**Sliding gate operator: product brief**

**Who and why**
- For owners of homes and small yards with a sliding vehicle gate, and the fitters who serve them.
- A motor unit beside the gate drives the gate's rack at the push of a button.

**What it must do**
- Move the gate at 8 to 12 m/min.
- Pull at least 500 N at the rack from standstill. The fitter can set the limit on site, down to 150 N.
- Run half the time on 230 V, 50 Hz, single phase.
- Stop by itself at both ends of travel, in ice and dirt too.
- Keep a closed gate from being pushed open.
- In a power cut, let anyone free the gate from the driveway side without tools, with at most 60 N at the hand, even after a jam.

**What it fits**
- Foundation plate, 270 mm along the gate and 160 mm deep. Site cables come up through it.
- Gate face 130 mm from the plate's centre line.
- Steel rack, module 4, teeth down, centred about 30 mm in front of the gate face. Its pitch line is 95 mm above the plate, adjustable on site.

**Limits**
- Height at most 430 mm.
- At most 17 kg ready to run, so that one person can place it.
- Outdoors, -20 to +50 °C, protection IP44.
- Electrical safety to EN 60335-2-103. Only a key holder may reach mains parts.
- The electrics must be serviceable with the unit in place and both hands free.

**Volume and maker**
- 4,000 a year.
- We are a gate-drive maker with our own machining, gear cutting, sheet metal, welding and assembly. Regular suppliers do castings in sand and dies, forgings, plastics, rubber, springs, heat treatment, coating, circuit boards, motors and standard parts.

The designer's answer:

**What the gate asks of the drive**

I size for 560 N at the rack, 12% above the brief. A module 4 pinion of 16 teeth has a 32 mm pitch radius, so the output shaft carries 560 × 0.032 = 18 Nm. A four-pole motor at 1,400 rpm through 30:1 gives 1,400 / 30 × π × 0.064 = 9.4 m/min. At the motor's 1,500 rpm limit it is 10.1 m/min.

**Holding the gate without a brake**

Two spur stages would waste less power, but a pushed gate would turn them back, so they need a brake that also holds in a power cut. A single-start worm does the whole 30:1 and holds by friction. Its module is 3 on a 40 mm pitch diameter, which gives a lead angle of 4.3°. It holds while friction stays above tan 4.3° × cos 20° = 0.07. The price is efficiency: about 0.41 at a starting friction of 0.10, so the worm needs 18 / (30 × 0.41) = 1.5 Nm.

**Standing the motor on end, in oil**

The worm shaft with motor and clutch is 220 mm long. Laid along the gate, with 23 mm of mounting at each end, it would leave less than 4 mm of the 270 mm plate for two case walls. So it stands upright.

A fan-cooled motor needs openings, which work against IP44 and let dirt in. I run the motor in the gear oil instead, which carries its heat to the aluminium case. About 2 litres stand 195 mm above the plate, just over the windings. The top shaft seal sits 15 mm above that level.

**A wheel that slides past its worm**

The wheel goes in along its own axis after the worm is standing, through a 100 mm opening that its 96 mm diameter just passes. A throated wheel could not pass the worm, so the teeth are plain helical and touch at a spot. Stiff bronze would concentrate the load there. Cast nylon gives, and I estimate 100 MPa at 18 Nm, still to be tested. The tooth roots see 399 N / (24 × 3 × 0.36) = 15 MPa. The wheel is turned and hobbed from bar, because a moulding this thick would shrink and leave voids.

**Limiting the push**

A current limit reads a capacitor-run motor poorly and does nothing about the rotor's momentum. A slip clutch does both jobs. On the output shaft it would have to hold 18 Nm, so I put it between rotor and worm, where 1.5 Nm is enough. Two cork-faced discs grip the rotor's ends.

The spring in the hollow shaft has a rate of 40 N/mm and gives 179 N at 4.5 mm of squeeze. With two facings at 29 mm mean radius and friction of 0.10 to 0.15, the clutch slips at 1.0 to 1.6 Nm. The M12 set screw jams in its thread 1 1/3 turns further in, at 272 N and 1.6 to 2.4 Nm. That is still below the motor's 2.5 Nm. Backing it out 3.9 turns from there unloads the spring.

**Freeing the gate by hand**

Moving the worm out of mesh would mean moving the motor too. I disconnect the wheel from its shaft instead. A standard 8 × 7 × 56 mm key lies across the output shaft and sits 4.5 mm deep in a slot in the wheel. A rod through the shaft's front end pushes it out against a spring.

A knob on the driveway side drives the rod with a ring slanted 10°. At 18 mm radius, half a turn moves the rod 6.2 mm at the top and holds it at 6.1 mm, 15° past the top. The key then stands 1.5 mm clear with the wheel's end play used up. Needle bearings take the thrust on the slanted ring and under the knob's end washer.

**Casting the case and keeping the oil in**

At 4,000 a year die casting pays, and iron walls of equal thickness would weigh 2.7 times as much. The case splits at mid height into two A380 housings with 4.5 mm walls. The upper one leaves a plain two-part die; the lower needs slides for its side bores. Seats and joint faces are machined afterwards. The output shaft's rear bearing sits in a die-cast flange that also guards the pinion.

A 0.5 mm nitrile-bound paper gasket, an O-ring and three shaft seals hold the oil. Site cables climb a dry duct in the front left corner. Two steel angles, sawn from stock, bolt to the case ends and are welded to the plate.

**Electrics above the oil**

The case's deck is 215 mm above the plate, which leaves 215 mm under the height limit. A level joint near the top would bury the terminals in a deep tub; one near the bottom would leave no fixed wall for the board. So the joint runs in an S: 240 mm high in front, 354 mm at the back. The board stands on the fixed back wall and faces the fitter.

Base and cover are moulded in flame-retardant plastic. The cover has a keyed lock and riveted hinges with wave springs, whose friction holds it open. The mains earth goes to a lug on a bare spot of the case.

**Stopping at the ends**

Mechanical switches clog with ice. Two sealed inductive switches sit in a plastic hood on the gate side and see steel plates that the fitter clamps to the rack. A switch rated at 10 mm is sure of 8.1 mm, and sits 2.9 mm inside the hood, so the plates must pass within 5 mm of it.

**Bought parts**

Stator, rotor, ball and needle bearings, seals, keys, circlips, screws, rivets, switches, capacitor, breather and lock are bought, and the seats follow their sizes.

**Order of assembly**

The clutch and rotor are stacked on the worm shaft, which then stands in the lower housing. The output shaft, built up in its flange, slides in from the gate side. The upper housing comes down with the stator already in it. Release, pinion, sensor, breather and angles follow. Then come the base, oil, board and capacitor, and last the cover, whose hinge pins are riveted in place.

**Check against the brief**

The longer release handle and its steel post, called for below, aren't yet in the model that follows. It can't go into production without them.

- Speed: met, 9.4 to 10.1 m/min within the 8 to 12 asked.
- Pull: not shown yet. The calculation needs 1.6 Nm from the motor at standstill, which must go into its specification and be measured. With the screw fully in, the weakest case starts 1.6 × 30 × 0.41 / 0.032 = 615 N, less seal drag.
- Setting down to 150 N: met, since the spring unloads completely.
- Half-time running: to be tested, with the nylon's wear in hot oil.
- Stopping at the ends: to be tested in ice and dirt.
- Closed gate holds: to be tested. Friction of 0.10 holds it, but vibration could bring polished, oiled teeth below 0.07. Once they slide, at about 0.04, they no longer hold, so if the gate creeps, the worm shaft needs a brake.
- Release at 60 N: missed at the worst friction. I estimate 55 N after a stall at 18 Nm, but 80 N with high friction, and more if the clutch is set above the rated pull. A push of 100 N on the handle loads the knob's post to about its yield, which is to be tested too. With the clutch screw fully in, the gate can jam at the 1,400 N worked out below instead of 560 N, which takes 80 × 2.5 = 200 N at the hand. So the handle must be 200 / 60 = 3.3 times as long and swing over the top, as the plate is only 62 mm below its axis; it needs a steel post, and rod and knob must be checked for the load.
- Plate: met, 246.5 × 140 mm on 270 × 160 mm.
- Gate face: met. The pinion bolt stays 5.5 mm clear, the open cover about 10 mm.
- Rack: met. With the pinion's profile shift, the rack's pitch line runs at 62 + 32 + 1.2 = 95.2 mm.
- Height: met, 386 mm of the 430 allowed.
- Mass: met, 13.3 kg plus 1.8 kg of oil makes 15.1 kg, under the 17 kg limit.
- Cold and heat: the wheel's 0.24 mm bore play keeps about 0.17 mm at -20 °C. Starting in cold oil and the electronics at +50 °C are to be tested.
- IP44: to be tested. The oil room breathes through an oil-repellent membrane, as a 1 mm wire would fit an open vent hole. 70 °C warmer, the oil stands 8.5 mm higher (2,000 cm³ × 0.0007 × 70 / 115 cm²), at 195 + 8.5 = 203.5 mm. The breather's 4 mm bore starts just above, at 206 - 2 = 204 mm, so the membrane sits 20 mm up a riser, from which splashes run back. The foam under the base has only 1 mm of land at the lock's catch.
- Electrical safety: to be tested.
- Key access: met. The cover locks, and its hinge pins are riveted, as screws there would come out with a hex key from outside. The pins' 7 mm heads and 8 mm washers can't pass the 4.2 mm eyes; they are drilled out if the cover is changed.
- Service: met in still air. The cover opens 91.5° and stays up by friction; wind is to be tested.

One danger I don't accept. With the clutch screw fully in, a running gate can be pushed with about 1,400 N (2.4 × 30 × 0.64 / 0.032, at a friction of 0.04), beyond what the drive is sized for. The fitter must therefore set the clutch on the gate and add safety edges, as photocells alone don't limit the push. The board has an input for them on the control cable and refuses to run unless it reads the 8.2 kΩ resistor at the edges' end. The gate's overrun has to be tested. At 1,400 N the wheel's tooth roots see 15 × 1,400 / 560 = 38 MPa, so the wheel and key must be worked out for that load in hot oil before release.

I accept two more trade-offs. The release knob has no lock, so anyone at the driveway can free the gate. The capacitor hangs over the oil filler and must be unstrapped for filling.

design.py (build123d, millimetres) builds the pieces and their assembly, and ends with product, the parts list, where each made piece names the folder of its shop programs. Its other words: bodies: what moves as one, the first standing still; joins: how the copies of a body hold; joints: a tree, each at 0 in the pose drawn; after: joints that move first; holds_by: the pair that keeps a setting, or hand, or load; stops: copies that meet at the end of a range; couples: gears, screws, belts and cables; followers: pushed along until they touch; springs: their two ends; cables: drawn only; order: each copy with the way it comes from, and how far; show: about six seconds of the product at work; stands: false if it is held, hung or bolted down; mounted: what a wall, door or bench holds; comes_out: pulls right out; yearly: how many are made in a year; spec: the ratings, loads, sizes and flows of such a product. Part 1 of 3:

FILE: design.py
"""Sliding gate operator: oil-bath worm drive, slip clutch, manual release, control board under a hinged cover."""

from functools import cache
from math import acos, asin, atan, copysign, cos, degrees, pi, radians, sin, tan

from build123d import *


ADD, CUT, KEEP = Mode.ADD, Mode.SUBTRACT, Mode.INTERSECT
UP, DOWN, RIGHT, LEFT, BACK, FRONT = (0, 0, 1), (0, 0, -1), (1, 0, 0), (-1, 0, 0), (0, 1, 0), (0, -1, 0)
PITCH = {4: 0.7, 5: 0.8, 6: 1, 8: 1.25, 10: 1.5, 12: 1.75, 16: 1.5}
FAR = 130  # beyond every wall
TAP_DEPTH = dict(case=13, flange=11.5, release=9.5, angle=16, tie=11.5, stud=13.5, lug=9, ear=12, vent=8, clutch=23.5, pinion=20, knob=10.5)

# Case
CASE_X, CASE_Y, CASE_R = 100, 70, 3  # half length, half depth, corner
WALL = 4.5
FOOT_Z, JOINT_Z, DECK_Z = 3, 118, 215
GASKET_T = 0.5  # hard gasket paper, which keeps its thickness under the screws
LOWER_TOP, UPPER_FOOT = JOINT_Z - GASKET_T / 2, JOINT_Z + GASKET_T / 2
IN_X, IN_Y = CASE_X - WALL, CASE_Y - WALL
DRAFT, STOCK = 1, 0.5  # of the die castings
CASE_DRAFT = 0.6  # the upper housing's sides lean in, so that it leaves a plain die
OIL_LOW, OIL_FULL = 186, 195  # just over the clutch; 2 litres, over the windings and into the top bearing
STEP_Z, STEP_X, STEP_Y, STEP_LEFT = 102, 50.5, -32, -6  # the floor is raised to the right of the worm and in front of it, so that the oil stands so high
FUNNEL = 2  # cast lead-in before each bearing seat
NOTCH_X, LEG_X, NOTCH_Z = 49, 92, 30
LEG_PAD_Y, SLOPE_X, TUBE_R, SEAT_BOSS_D = 49.5, -60, 25, 55.5
DUCT_X, DUCT_Y = -63.5, -46  # the dry cable duct in the front left corner
POCKET_X, MOTOR_ROOM_D = -17, 128  # the dry pocket beside the motor
CASE_SCREWS = [(-89, -38.5), (66, 60), (66, -60), (-77, 60)]  # the first two have dowel sleeves
CASE_SEAT_Z, SLEEVE_D, SLEEVE_SLIP, SLEEVE_L = UPPER_FOOT + 13, 8, 8.05, 10
STUDS = [(90, -60), (90, 60), (-90, 47), (-90, -21)]
FILLER, FILLER_D = (75, -32), 22
GLAND = (47, -50)  # for the motor's lead
VENT = (35, 206)
PLATE_W, PLATE_H, PLATE_T, PLATE_AT = 36, 88, 0.5, (72, 166)

# Mounting angles
ANGLE_H, ANGLE_W, ANGLE_T = 34.925, 22.225, 4.76  # the nearest stock, 1 3/8 x 7/8 x 3/16 inch
PAD_T = 1
BOLT_Y, BOLT_Z = 58, 22

# Worm gear, 30:1
MODULE, WHEEL_TEETH, WORM_D, BACKLASH = 3, 30, 40, 0.3
LEAD_ANGLE = degrees(asin(MODULE / WORM_D))
LEAD = pi * MODULE / cos(radians(LEAD_ANGLE))
WHEEL_D = WHEEL_TEETH * LEAD / pi
OUT_X, OUT_Z = -40, 62
WORM_X = OUT_X + (WHEEL_D + WORM_D) / 2
WORM_OD, WORM_ROOT, WORM_L = WORM_D + 2 * MODULE, WORM_D - 2.5 * MODULE, 44
B6204, B6004, B6205 = (20, 47, 14, 28.6), (20, 42, 12, 27), (25, 52, 15, 33.6)  # bore, outside, width, inner ring
TIGHT, PLAY, FLOAT = 0.01, 0.04, 0.3  # on a bearing journal, off a running one, behind a bearing that must not be nipped

# Worm shaft, motor and clutch, by height
LOW_BEARING_Z, TOP_BEARING_Z, SHAFT_TOP, SHAFT_D = 12, 193, 232, 25
FLATS_AF, FLATS_L, TOP_SEAL = 15, 8, (20, 35, 5)
STATOR_Z, STACK, STATOR_D, STATOR_BORE, WINDING = 134, 40, 120, 70, (75, 95, 20)
TIE_R = 54.5
TIES = [(WORM_X + TIE_R, 0), (WORM_X, TIE_R), (WORM_X - TIE_R, 0), (WORM_X, -TIE_R)]
EARTH, EARTH_SEAT_D, EARTH_Z = TIES[3], 12.7, DECK_Z - 0.3  # a bare spot face
ROTOR_Z, ROTOR_L, BUSH = STATOR_Z - 5, STACK + 10, (25, 30, 20)
BUSH_PLAY = 0.08  # the bushes are pressed in over a sizing mandrel; even without one, half of this is left
DISC_D, DISC_T, FACING_BORE, FACING_T, GROOVE_DEPTH, PIN_D, PIN_L = 66, 5, 50, 1, 3, 5, 40
DISC_BORE, GROOVE_W, GROOVE_L = SHAFT_D + 0.15, PIN_D + 0.15, PIN_L + PIN_D
LOW_PIN_Z = ROTOR_Z - FACING_T - DISC_T + GROOVE_DEPTH - PIN_D / 2
TOP_PIN_Z = ROTOR_Z + ROTOR_L + FACING_T + DISC_T - GROOVE_DEPTH + PIN_D / 2
PIN_SLOT = (TOP_PIN_Z + 1, 10.2, PIN_D + 0.1)  # middle, length, width
# With the screw fully in, the clutch starts the rated 560 N at the rack and still slips before the motor stalls. The fitter backs the screw out until the gate just runs
CLUTCH_SPRING = dict(wire=2, outer=10, active_coils=8, free_length=31, fitted_length=26.5)
CLUTCH_SPRING_Z, SPRING_BORE, SPRING_BORE_L, CLUTCH_THREAD = TOP_PIN_Z + PIN_D / 2, 10.3, 55, 12

# Output shaft, by distance along y
FRONT_BEARING_Y, BACK_BEARING_Y, WHEEL_SEAT_D, SEAL_LAND_D = -54, 58, 22, 30
WHEEL_FACE, HUB_FRONT, HUB_BACK, HUB_D, CUP_D, CUP_BORE, WHEEL_BORE = 24, -22, 22, 44, 66, 57, WHEEL_SEAT_D + 0.2  # the nylon bore stays free in frost
KEY_W, KEY_H, CROSS_KEY_L, PINION_KEY_L, KEY_Y, KEY_TRAVEL = 8, 7, 56, 22, 7.5, 6.3
KEY_SLOT = (KEY_Y + (KEY_H + KEY_TRAVEL) / 2, 22.5, KEY_W + 0.1)  # middle, length, width
WHEEL_SLOT, SLOT_FLOOR = (CROSS_KEY_L + 0.6, KEY_W + 0.2), KEY_Y - 0.3
SHIM_T, CLIP_T, THRUST_T = 1, 1.2, 2
WHEEL_SHIM_Y = HUB_FRONT - FLOAT - SHIM_T  # the hub grows in hot oil
CLIP_GROOVES = [(WHEEL_SHIM_Y - CLIP_T - 0.1, 21), (BACK_BEARING_Y - CLIP_T - 0.1, 23.9)]  # DIN 471: start, diameter
RELEASE_SPRING_Y = KEY_Y + KEY_H + THRUST_T
RELEASE_SPRING = dict(wire=2.2, outer=32, active_coils=4, free_length=60, fitted_length=BACK_BEARING_Y - CLIP_T - SHIM_T - RELEASE_SPRING_Y)
PINION_MODULE, PINION_TEETH, PINION_SHIFT, PINION_Y, PINION_W = 4, 16, 0.3, 86, 26  # meshes with module 4 gate rack
SHAFT_END, KEYWAY_R = PINION_Y + PINION_W - 0.5, SHAFT_D / 2 + 3.3

# Bearing flange, with the pinion's two guards
SPIGOT_D, SPIGOT_Y, LEAD_IN, FLANGE_D, FLANGE_T, FLANGE_HUB_Y, NOSE_Y = 100, 63, 0.8, 110, 6, 53, 84
FLANGE_SCREWS = [(x, y) for x in (-28.5, 28.5) for y in (-49.5, 49.5)]
O_RING, O_GROOVE, OUT_SEAL, OUT_SEAL_Y = (95, 2.5), (65.5, 68.8, 96), (30, 47, 7), 74
BORE_GROOVE = 55, 2.15  # DIN 472: diameter, width
GUARD_R, GUARD_T, GUARD_Y, GUARD_ARC = 51, 4, 113, (-28, 72)

# Manual release, by distance from the case's front
RELEASE_X, RELEASE_D, RELEASE_T, RELEASE_FLOOR = -58, 58, 8, 4
KNOB_D, KNOB_Z, KNOB_TOP, KNOB_WALL, CAP_T = 48, 8.4, 33.5, 2.2, 3.5
HANDLE_W, HANDLE_R, HANDLE_STEP, PIP_D = 15, 50, 23, 4
RELEASE_SCREW_R, POST_D, KNOB_HUB_D, HUB_TOP, WEB_T, END_WASHER_T = 15, 12, 20, 25.5, 3, 3.5
SWASH, KNOB_BEARING = (25, 42, 6), (12, 26, 4)  # needle thrust bearings under the rod and under the post's washer
POST_TOP = HUB_TOP + KNOB_BEARING[2]
ROD_D, ROD_HOLE, ROD_BORE, ROD_L, ROD_DOME, ROD_SEAL, ROD_R = 6, 6.2, 6.5, 93.5, 10, (6, 16, 7), OUT_X - RELEASE_X
ROD_RIM = ROD_L - ROD_DOME + (ROD_DOME ** 2 - ROD_D ** 2 / 4) ** 0.5
CAM_TILT, PAST_CENTRE, RELEASE_TURN = 10, 15, 180  # let go, the knob runs back to its stop, or stays past centre
CAM_Z = ROD_L - KEY_Y - CASE_Y + ROD_DOME * (1 / cos(radians(CAM_TILT)) - 1) - ROD_R * tan(radians(CAM_TILT)) * cos(radians(PAST_CENTRE))

# Limit sensor
SENSOR_Z, SENSOR_H, SENSOR_OUT, SENSOR_END, EAR_T, EAR_Y = 129, 31, 24, 86, 10, 47
SENSOR_MID, SWITCH_Y = SENSOR_Z + SENSOR_H / 2, CASE_Y + SENSOR_OUT - 7.9
EAR_SCREW_Y = 62
LUG_SCREW_X, SENSOR_CABLE_X, TRIGGERS = 95, -38, (-75, 55)

# Enclosure
SKIN, SKIN_DRAFT, TOP_Z, FLOOR_Z = 2.5, 0.6, 386, DECK_Z + 3
BOX_X, BOX_Y, BOX_R = 102.5, 72.5, 6  # the base at its floor
SEAM_LOW, SEAM_HIGH = 240, 354
SEAM_Y, SEAM_LEAN, SEAM_RADII = -42, 4, (16, 24)  # the joint's S-bend
LEDGE, TONGUE, LAP, FOAM_T, LIP_OUT, COVER_OUT = 3, 5, 7, 3, 5, 1.9  # the joint's section
BASE_GASKET_T, BASE_GROOVE, BASE_GASKET_IN = 1.5, 1, 1  # foam, its groove's depth, and its edge inside the case's outline
COLLARS, COLLAR_D, COLLAR_H = [(-75, 0), (-75, -48), (-35, -48)], 31, 7
WELL_D, WELL_H, GUIDES, STUD_BOSS_Z = 62, 9, [(-25, -11), (-25, 11)], FLOOR_Z + 1
HINGE_X, HINGE_Y, HINGE_Z, ARM_R, ARM_T, COVER_SWING = 45, 84, SEAM_HIGH, 5, 4.5, 91.5  # open, the cover stays 10 short of the gate
HEEL, STOP_REACH, LUG_T, LUG_GAP, GUSSET_Z, HINGE_EYE = 7.5, 18, 3.5, ARM_T + 1, 320, 4.2
LOCK_Z, LOCK_D, LOCK_AF = 267, 19, 16
LOCK_L, HOOK_REACH, HOOK_L, CATCH_R, CATCH_Y = 16, 27, 7.8, 15, (-68, -61.5)  # the hook finds its catch with the cover 1 degree ajar
CAM_BACK = LOCK_L + 2.2
CLAMP_AT, CLAMP_PITCH, CORD_D, CORD_GAP = (0, -38, 241), 20, 9.5, 8.3  # for H07RN-F 3G1.5
CLAMP_SCREWS = [(CLAMP_AT[0], y) for y in (CLAMP_AT[1] - CLAMP_PITCH / 2, CLAMP_AT[1] + CLAMP_PITCH / 2)]
BADGE = (64, 41, 60, 42)  # label field: middle, size
HOLDER_AT, HOLDER_H, FUSE_PITCH = (-92.5, 26), 9, 9.5
BRACKET_T, BRACKET_R, BRACKET_X, BRACKET_Y, BRACKET_FOOT, BRACKET_TOP = 1.9, 2, 99, (-67, -25), (83, -53), 354
BRACKET_SLANT = STUD_BOSS_Z + 12, STUD_BOSS_Z + 40
CAPACITOR_D, CAPACITOR_L = 40, 92
CAPACITOR_AT = (BRACKET_X - BRACKET_T - CAPACITOR_D / 2, -46, 283)
STRAPS, STRAP_W, STRAP_PITCH, STRAP_HOLE = (298, 345), 3.6, 22, 6  # releasable cable ties, by height

# Control board
BOARD_W, BOARD_H, BOARD_T, BOARD_Y, BOARD_Z, SPACER_L = 160, 100, 1.6, 63.6, 268, 8
BOARD_HOLES = [(x, y) for x in (-75, -9, 75) for y in (6, 70)]
BOSS_Y = BOARD_Y + SPACER_L
MAINS_PINS, MAINS_Y, PLUG_PITCH = {"Motor": 2.4, "Capacitor": 26.5, "Mains": 43, "Lamp": 59.5}, 10, 7.62  # first pins
CONTROLS, SENSOR_PLUG = (-68, 6.5), (-21.4, 6)
TRIAC_AT, TRIAC_PITCH, TRIAC_HOLE, TRIAC_W, TRIAC_Y, TRIAC_Z = (22, 25), 5.45, 1.5, 15.5, (-1.5, 3), (4, 24)  # first pin; the TO-3P body about its middle pin
SINK_W, SINK_D, SINK_H, SINK_T, SINK_CLIP = 20, 10, 30, 1.2, (8, 12)  # the clip's width and reach


def block(x, y, z, r=0, draft=0, mode=ADD):
    """Extrudes a rounded rectangle from z[0] to z[1], narrowing by the draft."""
    with BuildSketch(Plane(((x[0] + x[1]) / 2, (y[0] + y[1]) / 2, z[0]), RIGHT, UP if z[1] > z[0] else DOWN)) as outline:
        size = abs(x[1] - x[0]), abs(y[1] - y[0])
        RectangleRounded(*size, r) if r else Rectangle(*size)
    return extrude(outline.sketch, abs(z[1] - z[0]), taper=draft, mode=mode)


def peg(at, way, d, length, draft=0, mode=ADD):
    """Extrudes a circle from a point along a direction, narrowing by the draft."""
    with BuildSketch(Plane(at, z_dir=way)) as outline:
        Circle(d / 2)
    return extrude(outline.sketch, length, taper=draft, mode=mode)


def hole(at, way, d, depth, draft=0):
    return peg(at, way, d, depth, draft, CUT)


def tapped(at, way, d, depth):
    """A blind thread, drilled three pitches deeper."""
    hole(at, way, d, depth)
    hole(at, way, d - PITCH[d], depth + 3 * PITCH[d])


def turned(profile, mode=ADD):
    """Revolves a profile of (diameter, z) about z."""
    with BuildSketch(Plane.XZ) as section:
        Polygon(*[(d / 2, z) for d, z in profile], align=None)
    return revolve(section.sketch, Axis.Z, mode=mode)


def span(middle, size):
    return middle - size / 2, middle + size / 2


def sector(r0, r1, first, last, z, draft):
    """Extrudes a part of a ring, between two angles, from z[0] to z[1]."""
    with BuildSketch() as outline:
        Circle(r1)
        Circle(r0, mode=CUT)
        Polygon((0, 0), *[(2 * r1 * cos(radians(a)), 2 * r1 * sin(radians(a))) for a in (first, last)], align=None, mode=KEEP)
    face = Pos(0, 0, z[0]) * outline.face()
    return extrude(face if z[1] > z[0] else -face, abs(z[1] - z[0]), taper=draft)


def toothed(module, teeth, shift, backlash, helix=0):
    """The outline of an involute gear, with a tooth on +x."""
    r, angle = module * teeth / 2 / cos(radians(helix)), atan(tan(radians(20)) / cos(radians(helix)))
    base, tip, root = r * cos(angle), r + module * (1 + shift), r - module * (1.25 - shift)
    involute = lambda a: tan(a) - a
    half = (pi / 2 + 2 * shift * tan(radians(20))) / teeth - backlash / 2 / r + involute(angle)
    start = max(base, root + 0.1)
    flank = [(q, half - involute(acos(base / q))) for q in (start + (tip - start) * (k / 6) ** 1.5 for k in range(7))]
    with BuildSketch() as outline:
        with BuildLine():
            for k in range(teeth):
                at = lambda q, a: (q * cos(a + 2 * pi * k / teeth), q * sin(a + 2 * pi * k / teeth))
                for side in (-1, 1):
                    Line(at(root, side * flank[0][1]), at(start, side * flank[0][1]))
                    Spline(*[at(q, side * a) for q, a in flank])
                ThreePointArc(at(tip, -flank[-1][1]), at(tip, 0), at(tip, flank[-1][1]))
                ThreePointArc(at(root, flank[0][1]), at(root, pi / teeth), at(root, 2 * pi / teeth - flank[0][1]))
        make_face()
    return outline.face()


# ---------------------------------------------------------------- case

def slope(lift):
    """What lies under the sloping floor below the worm wheel, lifted by so much."""
    with BuildPart() as wedge:
        with BuildSketch(Plane.XZ):
            toe, shelf = SLOPE_X + FOOT_Z + lift * 2 ** 0.5, NOTCH_Z + lift
            Polygon((toe, 0), (toe - shelf, shelf), (-FAR, shelf), (-FAR, 0), align=None)
        extrude(amount=FAR, both=True)
    return wedge.part


def column(x, y, size):
    """The plan of a screw column that stands against the nearest wall."""
    if CASE_X - abs(x) < CASE_Y - abs(y):
        return (x - copysign(size / 2, x), copysign(FAR, x)), span(y, size)
    return span(x, size), (y - copysign(size / 2, y), copysign(FAR, y))


def seat_core(outside, width):
    """Cores a bearing's seat below z = 0, with stock to bore, and its lead-in above."""
    with BuildPart() as core:
        turned([(0, FUNNEL), (outside + FUNNEL, FUNNEL), (outside - 0.6, -0.5), (outside - 1.8, STOCK - width), (0, STOCK - width)])
    return core.part


@cache
def gear_room():
    """The oil room of the lower housing."""
    top, seat = LOWER_TOP + STOCK, LOW_BEARING_Z + B6204[2]
    with BuildPart() as tube:  # carries the front bearing
        with BuildSketch(Plane.XZ):
            with Locations((OUT_X, OUT_Z)):
                Circle(TUBE_R)
            Polygon(*[(OUT_X + side * r, z) for side, r, z in ((-1, TUBE_R + 1.5, 0), (1, TUBE_R + 1.5, 0), (1, TUBE_R - 0.1, OUT_Z + 2), (-1, TUBE_R - 0.1, OUT_Z + 2))], align=None)
        extrude(amount=FAR)
        block((-FAR, FAR), (-FAR, FRONT_BEARING_Y + B6004[2] + FUNNEL + 2), (0, top), draft=DRAFT, mode=KEEP)
    with BuildPart() as room:
        block((-IN_X, IN_X), (-IN_Y, IN_Y), (top, FOOT_Z + WALL), 4, DRAFT)
        fillet(room.edges().group_by(Axis.Z)[0], 1.5)
        block((NOTCH_X - WALL, FAR), (-FAR, FAR), (0, NOTCH_Z + WALL), draft=DRAFT, mode=CUT)
        block((STEP_X, FAR), span(0, 2 * LEG_PAD_Y + 12), (0, STEP_Z), 7, DRAFT, CUT)
        block((STEP_LEFT, CASE_SCREWS[2][0]), (-FAR, STEP_Y), (0, STEP_Z), 7, DRAFT, CUT)
        peg((WORM_X, 0, NOTCH_Z + WALL), DOWN, 50, NOTCH_Z + WALL - seat - FUNNEL, 3)
        hole((WORM_X, 0, 0), UP, SEAT_BOSS_D, seat + FUNNEL, DRAFT)
        for y in (-21, 21):
            hole((NOTCH_X - WALL, y, 0), UP, 4.5, seat + FUNNEL, DRAFT)
        add(Pos(WORM_X, 0, seat) * seat_core(*B6204[1:3]))
        peg((WORM_X, 0, LOW_BEARING_Z + STOCK), DOWN, 42, 6, 3)
        add(slope(WALL), mode=CUT)
        add(tube.part, mode=CUT)
        for x, y, w in ((-1, 1, 12.4), (1, 1, 8), (1, -1, 8)):  # cores over the angles' bolts
            block(span(x * (IN_X - 4.2), 5), span(y * (IN_Y - 1.8 - w / 2), w), (NOTCH_Z + WALL, NOTCH_Z - 1.5), 2.4, 2)
        block((-FAR, DUCT_X + 5.5), (-FAR, DUCT_Y + 5.5), (0, top), 7, DRAFT, CUT)
        for x, y in FLANGE_SCREWS[::2]:
            block(span(OUT_X + x, 13), (CASE_Y - 19, FAR), (0, top), 6, DRAFT, CUT)
        block((-FAR, CASE_SCREWS[0][0] + 9), (-FAR, CASE_SCREWS[0][1] + 9), (0, top), 8, DRAFT, CUT)
        for x, y in CASE_SCREWS[1:3]:
            block(*column(x, y, 18), (0, top), 8, DRAFT, CUT)
        block(*column(*CASE_SCREWS[3], 18), (0, top), 8, DRAFT, CUT)
        block(span(RELEASE_X, 14), (-FAR, 16 - CASE_Y), (0, OUT_Z + RELEASE_SCREW_R + 5), 3, DRAFT, CUT)  # keeps the oil from the upper release screw
    return room.part


def duct():
    with BuildPart() as way:
        block((-IN_X, DUCT_X), (-IN_Y, DUCT_Y), (LOWER_TOP + STOCK, NOTCH_Z), 3, DRAFT)
    return way.part

@cache
def lower_casting():
    with BuildPart() as hollow:  # the underside
        block((-IN_X, -NOTCH_X), (DUCT_Y - 3, IN_Y), (FOOT_Z, NOTCH_Z + 9), 3, 2)
        add(slope(0), mode=KEEP)
        block(span(OUT_X + FLANGE_SCREWS[0][0], 13), (CASE_Y - 17, FAR), (NOTCH_Z, 6), 3, 2, CUT)
        block((-LEG_X, -NOTCH_X), (-FAR, DUCT_Y), (FOOT_Z, NOTCH_Z), 3, 2)
        block(span(OUT_X, 46), (-IN_Y, DUCT_Y), (FOOT_Z, OUT_Z - 12), 3, 2)
        hole((OUT_X, -FAR, OUT_Z), BACK, 2 * TUBE_R, FAR)
        block((NOTCH_X, LEG_X), (-FAR, FAR), (FOOT_Z, NOTCH_Z), 3, 2)
        for x, y in (((STEP_X + WALL, IN_X + 1), (-LEG_PAD_Y, LEG_PAD_Y)), ((STEP_LEFT + WALL, STEP_X + 5.5), (-IN_Y - 1, STEP_Y - WALL)),
                     ((WORM_X, LEG_X - 10), (-LEG_PAD_Y, STEP_Y - WALL))):  # under the raised floor
            block(x, y, (FOOT_Z, STEP_Z - WALL), 3, DRAFT)
        peg((STEP_X + WALL, -LEG_PAD_Y, FOOT_Z), UP, 14, STEP_Z - WALL - FOOT_Z, DRAFT)  # thins the corner beside a screw's column
        hole((WORM_X, 0, NOTCH_Z), DOWN, SEAT_BOSS_D + 1, NOTCH_Z, 2)
        for x in (-1, 1):
            for y in (-BOLT_Y, BOLT_Y):
                block((x * (LEG_X - 5), x * FAR), span(y, 15.5), (NOTCH_Z + 5, BOLT_Z - 7), 3, 2, CUT)
        for x, y in CASE_SCREWS[:3]:
            peg((x, y, NOTCH_Z - 6), UP, 11.6, 72.5, DRAFT)
    with BuildPart() as casting:
        block((-CASE_X, CASE_X), (-CASE_Y, CASE_Y), (FOOT_Z, LOWER_TOP + STOCK), CASE_R)
        add([gear_room(), duct()], mode=CUT)
        add(hollow.part, mode=CUT)
        add(wheel_core(), mode=CUT)
    return casting.part

def wheel_core():
    """The cored way for the worm wheel and its front bearing."""
    with BuildPart() as core:
        peg((OUT_X, CASE_Y, OUT_Z), FRONT, SPIGOT_D - 0.6, 20, 2)
        peg((OUT_X, CASE_Y - 20, OUT_Z), FRONT, 49, CASE_Y - 20 - FRONT_BEARING_Y - B6004[2] - FUNNEL, 1.5)
        add(on_output(FRONT_BEARING_Y + B6004[2]) * seat_core(*B6004[1:3]))
        peg((OUT_X, FRONT_BEARING_Y + STOCK, OUT_Z), FRONT, 38.5, IN_Y + FRONT_BEARING_Y + STOCK, 2)
        hole((OUT_X, -IN_Y, OUT_Z), BACK, 25, ROD_SEAL[2] + 2.5 - WALL, 8)
    return core.part


def make_lower_housing():
    with BuildPart() as housing:
        add(lower_casting())
        block((-FAR, FAR), (-FAR, FAR), (LOWER_TOP, DECK_Z), mode=CUT)
        hole((WORM_X, 0, LOW_BEARING_Z), UP, B6204[1], 16)  # seat of a 6204 bearing
        hole((OUT_X, FRONT_BEARING_Y - FLOAT, OUT_Z), BACK, B6004[1], 16)  # seat of a 6004 bearing
        hole((OUT_X, CASE_Y, OUT_Z), FRONT, SPIGOT_D, 20)
        hole((OUT_X, CASE_Y, OUT_Z), FRONT, SPIGOT_D + 2 * LEAD_IN, LEAD_IN, 45)  # lets the O-ring in
        hole((OUT_X, -CASE_Y, OUT_Z), BACK, ROD_SEAL[1], ROD_SEAL[2])
        hole((OUT_X, -CASE_Y, OUT_Z), BACK, ROD_SEAL[1] + 2 * LEAD_IN, LEAD_IN, 45)
        hole((OUT_X, -CASE_Y, OUT_Z), BACK, ROD_HOLE, 12)
        for x, y in CASE_SCREWS:
            tapped((x, y, LOWER_TOP), DOWN, 6, TAP_DEPTH["case"])
        for x, y in CASE_SCREWS[:2]:
            hole((x, y, LOWER_TOP), DOWN, SLEEVE_D, (SLEEVE_L - GASKET_T) / 2)
        for x, z in FLANGE_SCREWS:
            tapped((OUT_X + x, CASE_Y, OUT_Z + z), FRONT, 5, TAP_DEPTH["flange"])
        for z in (-RELEASE_SCREW_R, RELEASE_SCREW_R):
            tapped((RELEASE_X, -CASE_Y, OUT_Z + z), BACK, 5, TAP_DEPTH["release"])
        for x in (-1, 1):
            for y in (-BOLT_Y, BOLT_Y):
                hole((x * CASE_X, y, BOLT_Z), (-x, 0, 0), 8, TAP_DEPTH["angle"])
    return housing.part


def lean(z):
    """How far the upper housing's sides have leant in at a height."""
    return (z - UPPER_FOOT + STOCK) * tan(radians(CASE_DRAFT))


@cache
def motor_room():
    """The oil room of the upper housing."""
    foot, roof = UPPER_FOOT - STOCK, DECK_Z - WALL
    with BuildPart() as room:
        block((POCKET_X + 3, IN_X), (-IN_Y, IN_Y), (foot, roof), 7, DRAFT)
        peg((WORM_X, 0, foot), UP, MOTOR_ROOM_D, roof - foot, DRAFT)
        fillet(room.edges().group_by(Axis.Z)[-1], 1.5)
        hole((WORM_X, 0, roof), DOWN, SEAT_BOSS_D + 1, roof - TOP_BEARING_Z + FUNNEL, 2)
        add(at((WORM_X, 0, TOP_BEARING_Z), DOWN) * seat_core(*B6204[1:3]))
        peg((WORM_X, 0, TOP_BEARING_Z + B6204[2] - STOCK), UP, TOP_SEAL[1] - 4, 4, 4)
        for x, y in TIES:
            hole((x, y, roof), DOWN, 11.4, roof - STATOR_Z - STACK + STOCK, DRAFT)
        for side in (-1, 1):  # ribs that centre the stator
            rib = (roof, STATOR_Z + STACK - 10)
            block((WORM_X + side * 58.6, WORM_X + side * FAR), span(0, 4.5), rib, 1.5, DRAFT, CUT)
            block(span(WORM_X, 4.5), (side * 58.6, side * FAR), rib, 1.5, DRAFT, CUT)
        for x, y in CASE_SCREWS[1:3]:
            block(*column(x, y, 21.5), (roof, foot), 10, DRAFT, CUT)
        for x, y in STUDS[:2]:
            block((x - 5.5, FAR), (copysign(abs(y) - 5.5, y), copysign(FAR, y)), (roof, DECK_Z - 19), 5, 2, CUT)
        block((LUG_SCREW_X - 4.8, FAR), (CASE_Y - 14.5, FAR), (roof, SENSOR_MID - 5), 2, SKIN_DRAFT, CUT)
        for x, y in STUDS[2:]:
            peg((x, y, foot), UP, 11.6, 77, DRAFT)
        hole((*FILLER, roof), DOWN, FILLER_D + 9, 5, 4)
        hole((*GLAND, roof), DOWN, 25, 4, 4)
        peg((*FILLER, roof - 5), UP, FILLER_D - 0.6, 5 + WALL, 3)
        peg((*GLAND, roof - 4), UP, 13.8, 4 + WALL, 3)
    return room.part


@cache
def upper_casting():
    floor = UPPER_FOOT + WALL
    with BuildPart() as pocket:  # for the cables
        block((-IN_X - 1, POCKET_X), (-IN_Y - 1, IN_Y + 1), (DECK_Z, floor), 6, DRAFT)
        hole((WORM_X, 0, floor), UP, MOTOR_ROOM_D + 2 * WALL, DECK_Z - floor, DRAFT)
        for x, y in STUDS[2:]:
            block(*column(x, y, 16.5), (floor, DECK_Z), 7, DRAFT, CUT)
        for x, y in CASE_SCREWS[::3]:
            block(*column(x, y, 13.5), (floor, CASE_SEAT_Z), 6, 3, CUT)
        block((-IN_X + 2, DUCT_X), (-IN_Y + 2, DUCT_Y), (floor, UPPER_FOOT - STOCK), 6, 5)
    with BuildPart() as casting:
        block((-CASE_X, CASE_X), (-CASE_Y, CASE_Y), (UPPER_FOOT - STOCK, DECK_Z), CASE_R, CASE_DRAFT)
        hole((WORM_X, 0, DECK_Z), DOWN, TOP_SEAL[1] - 0.6, TOP_SEAL[2] - STOCK, 4)
        add(motor_room(), mode=CUT)
        add(pocket.part, mode=CUT)
        for x, y in CASE_SCREWS[1:3]:
            hole((x, y, DECK_Z), DOWN, 14.4, DECK_Z - CASE_SEAT_Z, DRAFT)
        for x, y in TIES[:3]:
            hole((x, y, DECK_Z), DOWN, 6, 21, 2)
        for x, y in STUDS[:2]:  # cores in the corners
            hole((IN_X - 0.7, copysign(IN_Y - 0.7, y), DECK_Z), DOWN, 4.4, 17, 2)
    return casting.part


def make_upper_housing():
    with BuildPart() as housing:
        add(upper_casting())
        block((-FAR, FAR), (-FAR, FAR), (UPPER_FOOT, 0), mode=CUT)
        hole((WORM_X, 0, STATOR_Z + STACK), DOWN, STATOR_D + 0.1, 15)
        hole((WORM_X, 0, TOP_BEARING_Z), UP, B6204[1], B6204[2] + FLOAT)  # seat of a 6204 bearing
        hole((WORM_X, 0, DECK_Z), DOWN, *TOP_SEAL[1:])
        hole((WORM_X, 0, DECK_Z), DOWN, TOP_SEAL[1] + 2 * LEAD_IN, LEAD_IN, 45)
        hole((*EARTH, EARTH_Z), UP, EARTH_SEAT_D, 1)
        hole((*FILLER, DECK_Z), DOWN, FILLER_D, 12)
        hole((*GLAND, DECK_Z), DOWN, 16, 10)  # M16 x 1.5 for the gland
        for x, y in TIES:
            tapped((x, y, STATOR_Z + STACK), UP, 5, TAP_DEPTH["tie"])
        for x, y in CASE_SCREWS:
            hole((x, y, UPPER_FOOT), UP, 6.6, 15)
        for x, y in CASE_SCREWS[:2]:
            hole((x, y, UPPER_FOOT), UP, SLEEVE_SLIP, SLEEVE_L / 2 + 0.5)
        for x, y in [*STUDS, EARTH]:
            tapped((x, y, DECK_Z), DOWN, 5, TAP_DEPTH["stud"])
        hole(on_wall(*VENT, 1).position, -Plane(on_wall(*VENT, 1)).z_dir, 8, TAP_DEPTH["vent"])  # M8 x 1 for the breather
        hole((SENSOR_CABLE_X, CASE_Y, SENSOR_MID), FRONT, 9, 8)
        tapped((LUG_SCREW_X, CASE_Y, SENSOR_MID), FRONT, 4, TAP_DEPTH["lug"])
        hole((-CASE_X, EAR_SCREW_Y, SENSOR_MID), RIGHT, 4, TAP_DEPTH["ear"])
    return housing.part


def make_gasket():
    with BuildPart() as gasket:
        block((-CASE_X, CASE_X), (-CASE_Y, CASE_Y), (0, GASKET_T), CASE_R)
        with BuildPart(mode=CUT):
            block((-IN_X, IN_X), (-IN_Y, IN_Y), (0, GASKET_T), 7)
            block((-FAR, DUCT_X + 4), (-FAR, DUCT_Y + 4), (0, GASKET_T), 7, mode=CUT)
            for x, y in CASE_SCREWS:
                block(*column(x, y, 15), (0, GASKET_T), 6, mode=CUT)
        block((-IN_X, DUCT_X), (-IN_Y, DUCT_Y), (0, GASKET_T), 3, mode=CUT)
        with Locations(*CASE_SCREWS):
            Hole(3.3)
        with Locations(*CASE_SCREWS[:2]):
            Hole(SLEEVE_D / 2 + 0.1)
    return gasket.part


def make_mounting_angle():
    with BuildPart() as angle:
        with BuildSketch(Plane.XZ):
            Polygon((0, 0), (ANGLE_W, 0), (ANGLE_W, ANGLE_T), (ANGLE_T, ANGLE_T), (ANGLE_T, ANGLE_H), (0, ANGLE_H), align=None)
        extrude(amount=CASE_Y, both=True)
        for y in (-BOLT_Y, BOLT_Y):
            hole((0, y, BOLT_Z), RIGHT, 9, ANGLE_T)
    return angle.part


def make_angle_pad():
    """Keeps the steel angle off the aluminium."""
    with BuildPart() as pad:
        block((-CASE_Y + CASE_R, CASE_Y - CASE_R), (FOOT_Z, ANGLE_H), (0, PAD_T), 2)
        with Locations((-BOLT_Y, BOLT_Z), (BOLT_Y, BOLT_Z)):
            Hole(4.5)
    return pad.part


def make_rating_plate():
    with BuildPart() as plate:
        block(span(0, PLATE_W), span(0, PLATE_H), (0, PLATE_T), 1)
    return plate.part


def flange_casting():
    """About the output shaft, with z along it and y downward."""
    face, seat = CASE_Y + FLANGE_T, BACK_BEARING_Y + B6205[2]
    with BuildPart() as casting:
        with BuildSketch(Plane.XY.offset(CASE_Y - STOCK)):
            Circle(FLANGE_D / 2)
            RectangleRounded(2 * FLANGE_SCREWS[3][0] + 13, FLANGE_D + 2, 6.5)
        extrude(amount=FLANGE_T + STOCK, taper=2.5)
        peg((0, 0, CASE_Y), DOWN, SPIGOT_D + 1.4, CASE_Y - SPIGOT_Y, 2.5)
        hole((0, 0, SPIGOT_Y), UP, 91, face - 4 - SPIGOT_Y, 4)
        peg((0, 0, face - 4), DOWN, 64, face - 4 - FLANGE_HUB_Y, 2.5)
        peg((0, 0, face), UP, 57, NOSE_Y - face, 4)
        turned([(0, FLANGE_HUB_Y), (B6205[1] - 0.5, FLANGE_HUB_Y), (B6205[1] - 2, seat - STOCK), (OUT_SEAL[1] - 0.6, seat - STOCK),
                (OUT_SEAL[1] - 1.6, OUT_SEAL_Y + OUT_SEAL[2] - STOCK), (31.4, OUT_SEAL_Y + OUT_SEAL[2] - STOCK), (31, NOSE_Y), (0, NOSE_Y)], CUT)
        for first, last in (GUARD_ARC, (180 - GUARD_ARC[1], 180 - GUARD_ARC[0])):
            sector(GUARD_R - GUARD_T, GUARD_R, first, last, (face, GUARD_Y), DRAFT)
    return casting.part


def make_bearing_flange():
    seat, (first, last, floor) = BACK_BEARING_Y + B6205[2], O_GROOVE
    with BuildPart() as flange:
        add(flange_casting())
        spigot = SPIGOT_D - PLAY
        turned([(spigot - 2, SPIGOT_Y), (spigot, SPIGOT_Y + 1), (spigot, first), (floor, first), (floor, last), (spigot, last), (spigot, CASE_Y),
                (FAR, CASE_Y), (FAR, SPIGOT_Y)], CUT)
        hole((0, 0, seat), DOWN, B6205[1], 25)  # seat of a 6205 bearing
        hole((0, 0, BACK_BEARING_Y), DOWN, *BORE_GROOVE)
        hole((0, 0, seat), UP, OUT_SEAL[1], OUT_SEAL_Y + OUT_SEAL[2] - seat)
        for z, d in ((FLANGE_HUB_Y, B6205[1]), (seat, OUT_SEAL[1])):
            hole((0, 0, z), UP, d + 2 * LEAD_IN, LEAD_IN, 45)
        hole((0, 0, NOSE_Y), DOWN, SEAL_LAND_D + 2, 5)
        for x, y in FLANGE_SCREWS:
            hole((x, y, CASE_Y), UP, 5.5, FLANGE_T)
    return flange.part


# ---------------------------------------------------------------- drive

def worm_profile(grind=0):
    """(diameter, z) from the lower end to the upper, with stock on the ground journals."""
    journal, seat, (low, high) = B6204[0] + TIGHT + grind, SHAFT_D - BUSH_PLAY + grind, span(OUT_Z, WORM_L)
    shoulder, top, track = LOW_BEARING_Z + B6204[2], TOP_BEARING_Z + B6204[2], B6204[0] - PLAY + grind  # the bearing slips over the seal's track
    return [(B6204[0] - 2, LOW_BEARING_Z), (journal, LOW_BEARING_Z + 1), (journal, shoulder), (SHAFT_D + 2, shoulder), (SHAFT_D + 2, low),
            (WORM_ROOT - 1, low), (WORM_OD, low + 4), (WORM_OD, high - 4), (WORM_ROOT - 1, high), (SHAFT_D + 2, high), (SHAFT_D + 2, LOW_PIN_Z - 8),
            (seat, LOW_PIN_Z - 7), (seat, TOP_BEARING_Z), (journal, TOP_BEARING_Z), (journal, top), (track, top + 1), (track, SHAFT_TOP - 2), (B6204[0] - 1.5, SHAFT_TOP)]


WORM_TIP = LEAD / 2 - 2.5 * MODULE * tan(radians(20))  # width of the groove's floor


def make_worm_shaft():
    """The worm's flanks are chased, hardened and polished, not ground."""
    top = WORM_TIP / 2 + (WORM_OD - WORM_ROOT + 2) / 2 * tan(radians(20))
    with BuildPart() as groove:  # one turn, right-handed
        with BuildSketch(Plane.XZ):
            Polygon((WORM_ROOT / 2, -WORM_TIP / 2), (WORM_OD / 2 + 1, -top), (WORM_OD / 2 + 1, top), (WORM_ROOT / 2, WORM_TIP / 2), align=None)
        sweep(path=Edge.make_helix(LEAD, LEAD, WORM_D / 2), is_frenet=True)
    with BuildPart() as shaft:
        turned([(0, LOW_BEARING_Z), *worm_profile(), (0, SHAFT_TOP)])
        for k in range(-3, 3):
            add(Pos(0, 0, OUT_Z + (k - 0.25) * LEAD) * Rot(0, 0, 90) * groove.part, mode=CUT)
        hole((0, 0, SHAFT_TOP), DOWN, CLUTCH_THREAD, TAP_DEPTH["clutch"])
        hole((0, 0, SHAFT_TOP), DOWN, SPRING_BORE, SPRING_BORE_L)
        hole((0, -SHAFT_D, LOW_PIN_Z), BACK, PIN_D, 2 * SHAFT_D)
        with BuildSketch(Plane.XZ):
            with Locations((0, PIN_SLOT[0])):
                SlotOverall(*PIN_SLOT[1:], rotation=90)
        extrude(amount=SHAFT_D, both=True, mode=CUT)
        for side in (-1, 1):
            block(span(0, SHAFT_D), (side * FLATS_AF / 2, side * SHAFT_D), (SHAFT_TOP - FLATS_L, SHAFT_TOP), mode=CUT)
    return shaft.part


def make_clutch_disc():
    """Its facing is bonded on at z = 0; the groove takes the cross pin."""
    with BuildPart() as disc:
        peg((0, 0, 0), UP, DISC_D, DISC_T)
        Hole(DISC_BORE / 2)
        with BuildSketch(Plane.XY.offset(DISC_T)):
            SlotOverall(GROOVE_L, GROOVE_W, rotation=90)
        extrude(amount=-GROOVE_DEPTH, mode=CUT)
    return disc.part


def make_clutch_facing():
    return make_ring(FACING_BORE, DISC_D, FACING_T)


def make_spring(wire, outer, fitted_length, **coils):
    return make_ring(outer - 2 * wire, outer, fitted_length)


def wheel_profile():
    tip, half = WHEEL_D + 2 * MODULE, WHEEL_FACE / 2
    return [(HUB_D - 2, HUB_FRONT), (HUB_D, HUB_FRONT + 1), (HUB_D, -half), (tip - 2, -half), (tip, 1 - half), (tip, half - 1), (tip - 2, half),
            (CUP_D, half), (CUP_D, HUB_BACK - 1), (CUP_D - 2, HUB_BACK)]


def make_worm_wheel():
    """Helical teeth without a throat, so that it slides into mesh along its axis. They are nylon, which gives: at 18 N m the worm presses on them with 100 MPa at most, within their elastic range."""
    twist = 360 * WHEEL_FACE * tan(radians(LEAD_ANGLE)) / (pi * WHEEL_D)
    teeth = Pos(0, 0, -WHEEL_FACE / 2) * Rot(0, 0, -twist / 2) * toothed(MODULE, WHEEL_TEETH, 0, BACKLASH, LEAD_ANGLE)
    with BuildPart() as wheel:
        add(Solid.extrude_linear_with_rotation(teeth, (0, 0, 0), (0, 0, WHEEL_FACE), twist))
        peg((0, 0, HUB_FRONT), UP, CUP_D + 2, HUB_BACK - HUB_FRONT)
        turned([(0, HUB_FRONT), *[(d + 0.02, z) for d, z in wheel_profile()], (0, HUB_BACK)], KEEP)
        Hole(WHEEL_BORE / 2)
        hole((0, 0, HUB_BACK), DOWN, CUP_BORE, HUB_BACK - WHEEL_FACE / 2)
        hole((0, 0, HUB_BACK), DOWN, SHAFT_D + 1, HUB_BACK - SLOT_FLOOR)
        with BuildSketch(Plane.XY.offset(SLOT_FLOOR)):
            SlotOverall(*WHEEL_SLOT)
        extrude(amount=WHEEL_FACE / 2, mode=CUT)
    return wheel.part


def output_profile(grind=0):
    front, back, wheel, pinion = B6004[0] + TIGHT + grind, B6205[0] + TIGHT + grind, WHEEL_SEAT_D - PLAY + grind, SHAFT_D - 0.02 + grind
    shoulder, collar, land = FRONT_BEARING_Y + B6004[2], BACK_BEARING_Y + B6205[2], B6205[0] - PLAY + grind  # the bearing slips over the key's land
    return [(B6004[0] - 2, FRONT_BEARING_Y), (front, FRONT_BEARING_Y + 1), (front, shoulder), (wheel, shoulder), (wheel, SLOT_FLOOR + 0.1), (land, SLOT_FLOOR + 0.1),
            (land, BACK_BEARING_Y), (back, BACK_BEARING_Y + 1), (back, collar), (SEAL_LAND_D - 1, collar), (SEAL_LAND_D + grind, collar + 1), (SEAL_LAND_D + grind, PINION_Y),
            (pinion, PINION_Y), (pinion, SHAFT_END - 1), (SHAFT_D - 2, SHAFT_END)]

def make_output_shaft():
    with BuildPart() as shaft:
        turned([(0, FRONT_BEARING_Y), *output_profile(), (0, SHAFT_END)])
        for y, d in CLIP_GROOVES:
            turned([(d, y), (SEAL_LAND_D, y), (SEAL_LAND_D, y + CLIP_T + 0.1), (d, y + CLIP_T + 0.1)], CUT)
        hole((0, 0, FRONT_BEARING_Y), UP, ROD_BORE, KEY_Y - FRONT_BEARING_Y)
        tapped((0, 0, SHAFT_END), DOWN, 12, TAP_DEPTH["pinion"])
        with BuildSketch(Plane.YZ):
            with Locations((0, KEY_SLOT[0])):
                SlotOverall(*KEY_SLOT[1:], rotation=90)
        extrude(amount=SHAFT_D, both=True, mode=CUT)
        with BuildSketch(Plane.YZ.offset(SHAFT_D / 2 - 4)):  # DIN 6885 seat
            with Locations((0, (PINION_Y + SHAFT_END) / 2)):
                SlotOverall(PINION_KEY_L, KEY_W, rotation=90)
        extrude(amount=KEY_H, mode=CUT)
    return shaft.part


def make_pinion():
    with BuildPart() as pinion:
        extrude(toothed(PINION_MODULE, PINION_TEETH, PINION_SHIFT, BACKLASH), PINION_W)
        Hole(SHAFT_D / 2)
        block((0, KEYWAY_R), span(0, KEY_W), (0, PINION_W), mode=CUT)  # DIN 6885 keyway
    return pinion.part


# ---------------------------------------------------------------- release

def make_push_rod():
    with BuildPart() as rod:
        with BuildSketch(Plane.XZ):
            with BuildLine():
                Polyline((0, ROD_L), (0, 0), (ROD_D / 2 - 0.5, 0), (ROD_D / 2, 0.5), (ROD_D / 2, ROD_RIM))
                RadiusArc((0, ROD_L), (ROD_D / 2, ROD_RIM), ROD_DOME)
            make_face()
        revolve(axis=Axis.Z)
    return rod.part

def release_casting():
    with BuildPart() as casting:
        peg((0, 0, 0), UP, RELEASE_D, RELEASE_T, 2)
        hole((0, 0, RELEASE_T), DOWN, KNOB_D - 2, RELEASE_T - RELEASE_FLOOR, 5)
        peg((0, 0, RELEASE_FLOOR), UP, POST_D, POST_TOP - RELEASE_FLOOR, 0.6)
        sector(POST_D / 2 - 2, KNOB_HUB_D / 2, 135, 225, (RELEASE_FLOOR, RELEASE_T), 2)  # the knob's stop, clear of its hub
        hole((0, 0, 0), UP, 7, 12, 4)
    return casting.part


def make_release_body():
    with BuildPart() as body:
        add(release_casting())
        hole((ROD_R, 0, 0), UP, ROD_HOLE, RELEASE_T)
        for y in (-RELEASE_SCREW_R, RELEASE_SCREW_R):
            hole((0, y, 0), UP, 5.5, RELEASE_T)
        tapped((0, 0, POST_TOP), DOWN, 5, TAP_DEPTH["knob"])
    return body.part


def cam_face(lift=0):
    """The face of the swash ring that pushes the rod; it rolls on a slanted web inside the knob."""
    return Plane(Pos(0, 0, CAM_Z) * Rot(0, 0, PAST_CENTRE) * Rot(0, -CAM_TILT, 0)).offset(lift)


def handle(inner, top, out=0):
    """The hanging handle, from a radius outward, grown by so much."""
    with BuildPart() as grip:
        with BuildSketch(Plane.XY.offset(KNOB_Z)):
            with Locations((0, -(HANDLE_R + out + inner) / 2)):
                SlotOverall(HANDLE_R + out - inner, HANDLE_W + 2 * out, rotation=90)
        extrude(amount=top + out - KNOB_Z, taper=SKIN_DRAFT)
    return grip.part


def handle_core():
    with BuildPart() as core:
        add([handle(KNOB_D / 3, KNOB_TOP - 1, -KNOB_WALL), handle(KNOB_D / 2 + KNOB_WALL, KNOB_TOP + CAP_T, -KNOB_WALL)])
        hole((0, 0, KNOB_TOP), DOWN, KNOB_D, KNOB_TOP - KNOB_Z, SKIN_DRAFT)
    return core.part


def make_release_knob():
    bore, middle = KNOB_D - 2 * KNOB_WALL, cam_face(SWASH[2] + WEB_T / 2)
    with BuildPart() as behind:
        peg((0, 0, KNOB_Z), UP, bore, KNOB_TOP - KNOB_Z, SKIN_DRAFT)
        split(bisect_by=cam_face(SWASH[2]), keep=Keep.BOTTOM)
    with BuildPart() as before:
        peg((0, 0, KNOB_TOP), DOWN, bore - 0.6, KNOB_TOP - KNOB_Z, SKIN_DRAFT)
        split(bisect_by=cam_face(SWASH[2] + WEB_T))
    with BuildPart() as hub:
        peg((0, 0, HUB_TOP), DOWN, KNOB_HUB_D + 0.4, HUB_TOP - KNOB_Z, SKIN_DRAFT)
        split(bisect_by=middle, keep=Keep.BOTTOM)
    with BuildPart() as seat:  # two rings under the knob's bearing
        inner, outer = POST_D + 2 * KNOB_WALL, KNOB_BEARING[1] - 2 * KNOB_WALL
        turned([(0, HUB_TOP), (inner, HUB_TOP), (inner + 0.5, KNOB_Z), (outer - 0.5, KNOB_Z), (outer, HUB_TOP), (KNOB_BEARING[1], HUB_TOP), (KNOB_BEARING[1] + 0.5, KNOB_Z - 1), (0, KNOB_Z - 1)])
        split(bisect_by=middle)
    with BuildPart() as knob:
        add([handle(KNOB_D / 3, HANDLE_STEP, 0.8), handle(KNOB_D / 3, KNOB_TOP - 1), handle(KNOB_D / 2, KNOB_TOP + CAP_T)])
        add(handle_core(), mode=CUT)
        peg((0, -KNOB_D / 2 - PIP_D, KNOB_TOP + CAP_T), UP, PIP_D, 0.6, 5)  # the pip at the handle's root
        peg((0, 0, KNOB_Z), UP, KNOB_D, KNOB_TOP - KNOB_Z, SKIN_DRAFT)
        add([behind.part, before.part], mode=CUT)
        add([hub.part, seat.part])
        sector(POST_D / 2 + 0.2, KNOB_HUB_D / 2 - 0.2, 225, 315, (KNOB_Z, KNOB_Z - 4), 2)  # meets the stop at each end
        hole((0, 0, KNOB_Z), UP, POST_D + 0.2, POST_TOP, SKIN_DRAFT)
    return knob.part


def make_knob_cap():
    plug = KNOB_D - 2 * KNOB_WALL
    with BuildPart() as cap:
        turned([(0, CAP_T), (39, CAP_T), (KNOB_D - 0.6, 0.8), (KNOB_D - 0.5, 0), (plug + 0.2, 0), (plug + 0.1, -3), (plug - 1.5, -5), (plug - 4, -5), (plug - 4.4, 0.5), (37, CAP_T - 2), (0, CAP_T - 2)])
    return cap.part


# ---------------------------------------------------------------- sensor and enclosure

def sensor_room():
    left, back = -CASE_X - EAR_T + SKIN, CASE_Y + SENSOR_OUT - SKIN
    with BuildPart() as room:
        with BuildSketch(Plane.XY.offset(SENSOR_Z)):
            Polygon((left, back), (left, EAR_Y + 4), (left + 1.5, EAR_Y + SKIN), (-CASE_X - SKIN, EAR_Y + SKIN), (-CASE_X - SKIN, CASE_Y + SKIN),
                    (SENSOR_END - SKIN, CASE_Y + SKIN), (SENSOR_END - SKIN, back), align=None)
        extrude(amount=SENSOR_H - SKIN, taper=SKIN_DRAFT)
    return room.part


def sensor_seat():
    """Where the case stands."""
    with BuildPart() as seat:
        with BuildSketch(Plane.XY.offset(SENSOR_Z)):
            left, back = lean(SENSOR_Z) - CASE_X, CASE_Y - lean(SENSOR_Z)
            Polygon((left, back), (left - 0.7, 0), (FAR, 0), (FAR, back), align=None)
        extrude(amount=SENSOR_H, taper=CASE_DRAFT)
        for x, d in ((LUG_SCREW_X, 4.5), (SENSOR_CABLE_X, 14)):
            peg((x, CASE_Y - 1, SENSOR_MID), BACK, d, SKIN + 1.5)
    return seat.part


def sensor_windows():
    left = -CASE_X - EAR_T
    with BuildPart() as windows:
        block((left, left + 1), span(CASE_Y + SENSOR_OUT - 10, 10), span(SENSOR_MID, 12))
        peg((left, EAR_SCREW_Y, SENSOR_MID), RIGHT, 12, SKIN + 0.5)
        peg((left, EAR_SCREW_Y, SENSOR_MID), RIGHT, 4.5, EAR_T + 0.3)
    return windows.part


def make_sensor_bar():
    """A hood along the gate side, with an ear round the left end of the case."""
    top, left, back = SENSOR_Z + SENSOR_H, -CASE_X - EAR_T, CASE_Y + SENSOR_OUT
    with BuildPart() as bar:
        with BuildSketch(Plane.XY.offset(SENSOR_Z)):
            Polygon((left, back), (left, EAR_Y + 3), (left + 3, EAR_Y), (SENSOR_END, EAR_Y), (SENSOR_END, back), align=None)
        extrude(amount=SENSOR_H, taper=SKIN_DRAFT)
        block((SENSOR_END - 2, CASE_X), (EAR_Y, CASE_Y + SKIN), (SENSOR_Z, top - 3), draft=SKIN_DRAFT)
        for x in TRIGGERS:  # marks over the trigger points
            block(span(x, 4), (CASE_Y + 3, back - 3), (top, top + 1), draft=5)
        add([sensor_room(), sensor_seat(), sensor_windows()], mode=CUT)
    return bar.part


def under_seam(lift):
    """What lies under the S-shaped joint of base and cover, moved toward the cover by so much."""
    lean, middle = tan(radians(SEAM_LEAN)), (SEAM_LOW + SEAM_HIGH) / 2
    steep = [(SEAM_Y - lift / cos(radians(SEAM_LEAN)) + (z + lift - middle) * lean, z + lift) for z in (SEAM_LOW, SEAM_HIGH)]
    with BuildPart() as below:
        with BuildSketch(Plane.YZ) as side:
            Polygon((-FAR, 0), (FAR, 0), (FAR, SEAM_HIGH + lift), steep[1], steep[0], (-FAR, SEAM_LOW + lift), align=None)
            for corner, r in zip(steep, (SEAM_RADII[0] - lift, SEAM_RADII[1] + lift)):
                fillet(side.vertices().sort_by_distance(corner)[0], r)
        extrude(amount=FAR + 20, both=True)
    return below.part


def tub(out, floor, r=0):
    """The base's outline, grown by so much; it widens upward."""
    out += (TOP_Z - DECK_Z) * tan(radians(SKIN_DRAFT))
    with BuildPart() as body:
        block((-BOX_X - out, BOX_X + out), (-BOX_Y - out, BOX_Y + out), (TOP_Z, floor), BOX_R + out, SKIN_DRAFT)
        if r:
            fillet(body.edges().group_by(Axis.Z)[0], r)
    return body.part


def hood(out, top=TOP_Z):
    """The cover's outline, grown by so much; it narrows upward."""
    out += LEDGE * tan(radians(SKIN_DRAFT))
    with BuildPart() as body:
        block((-BOX_X - out, BOX_X + out), (-BOX_Y - out, BOX_Y + out), (SEAM_LOW - LEDGE, top), BOX_R + out, SKIN_DRAFT)
    return body.part


def board_seats():
    with BuildPart() as seats:
        for x, z in BOARD_HOLES:
            peg((x, BOSS_Y, BOARD_Z + z), FRONT, 6.4, 12)
            peg((x, BOSS_Y, BOARD_Z + z), BACK, 2.3, 8, 0.6)
    return seats.part


def catch_way():
    """The window through the floor that forms the underside of the lock's catch; the case closes it."""
    with BuildPart() as way:
        block(span(0, 25), (CATCH_Y[0], CATCH_Y[1] + 0.7), (DECK_Z, SEAM_LOW + TONGUE), draft=SKIN_DRAFT)
        hole((0, -FAR, LOCK_Z - HOOK_REACH + CATCH_R), BACK, 2 * CATCH_R, FAR)
    return way.part


def deck_frame(z, play=0):
    """The band along the rim of the case's deck, widened by so much a side."""
    x, y = CASE_X - BASE_GASKET_IN + play, CASE_Y - BASE_GASKET_IN + play
    with BuildPart() as frame:
        block((-x, x), (-y, y), z, CASE_R + play)
        block((play - IN_X, IN_X - play), (play - IN_Y, IN_Y - play), z, 1.5, mode=CUT)
    return frame.part


def base_groove():
    return deck_frame((DECK_Z, DECK_Z + BASE_GROOVE), 0.3)


def make_base_gasket():
    """Keeps the rain out of the joint under the base, whose groove squeezes it."""
    return deck_frame((0, BASE_GASKET_T))
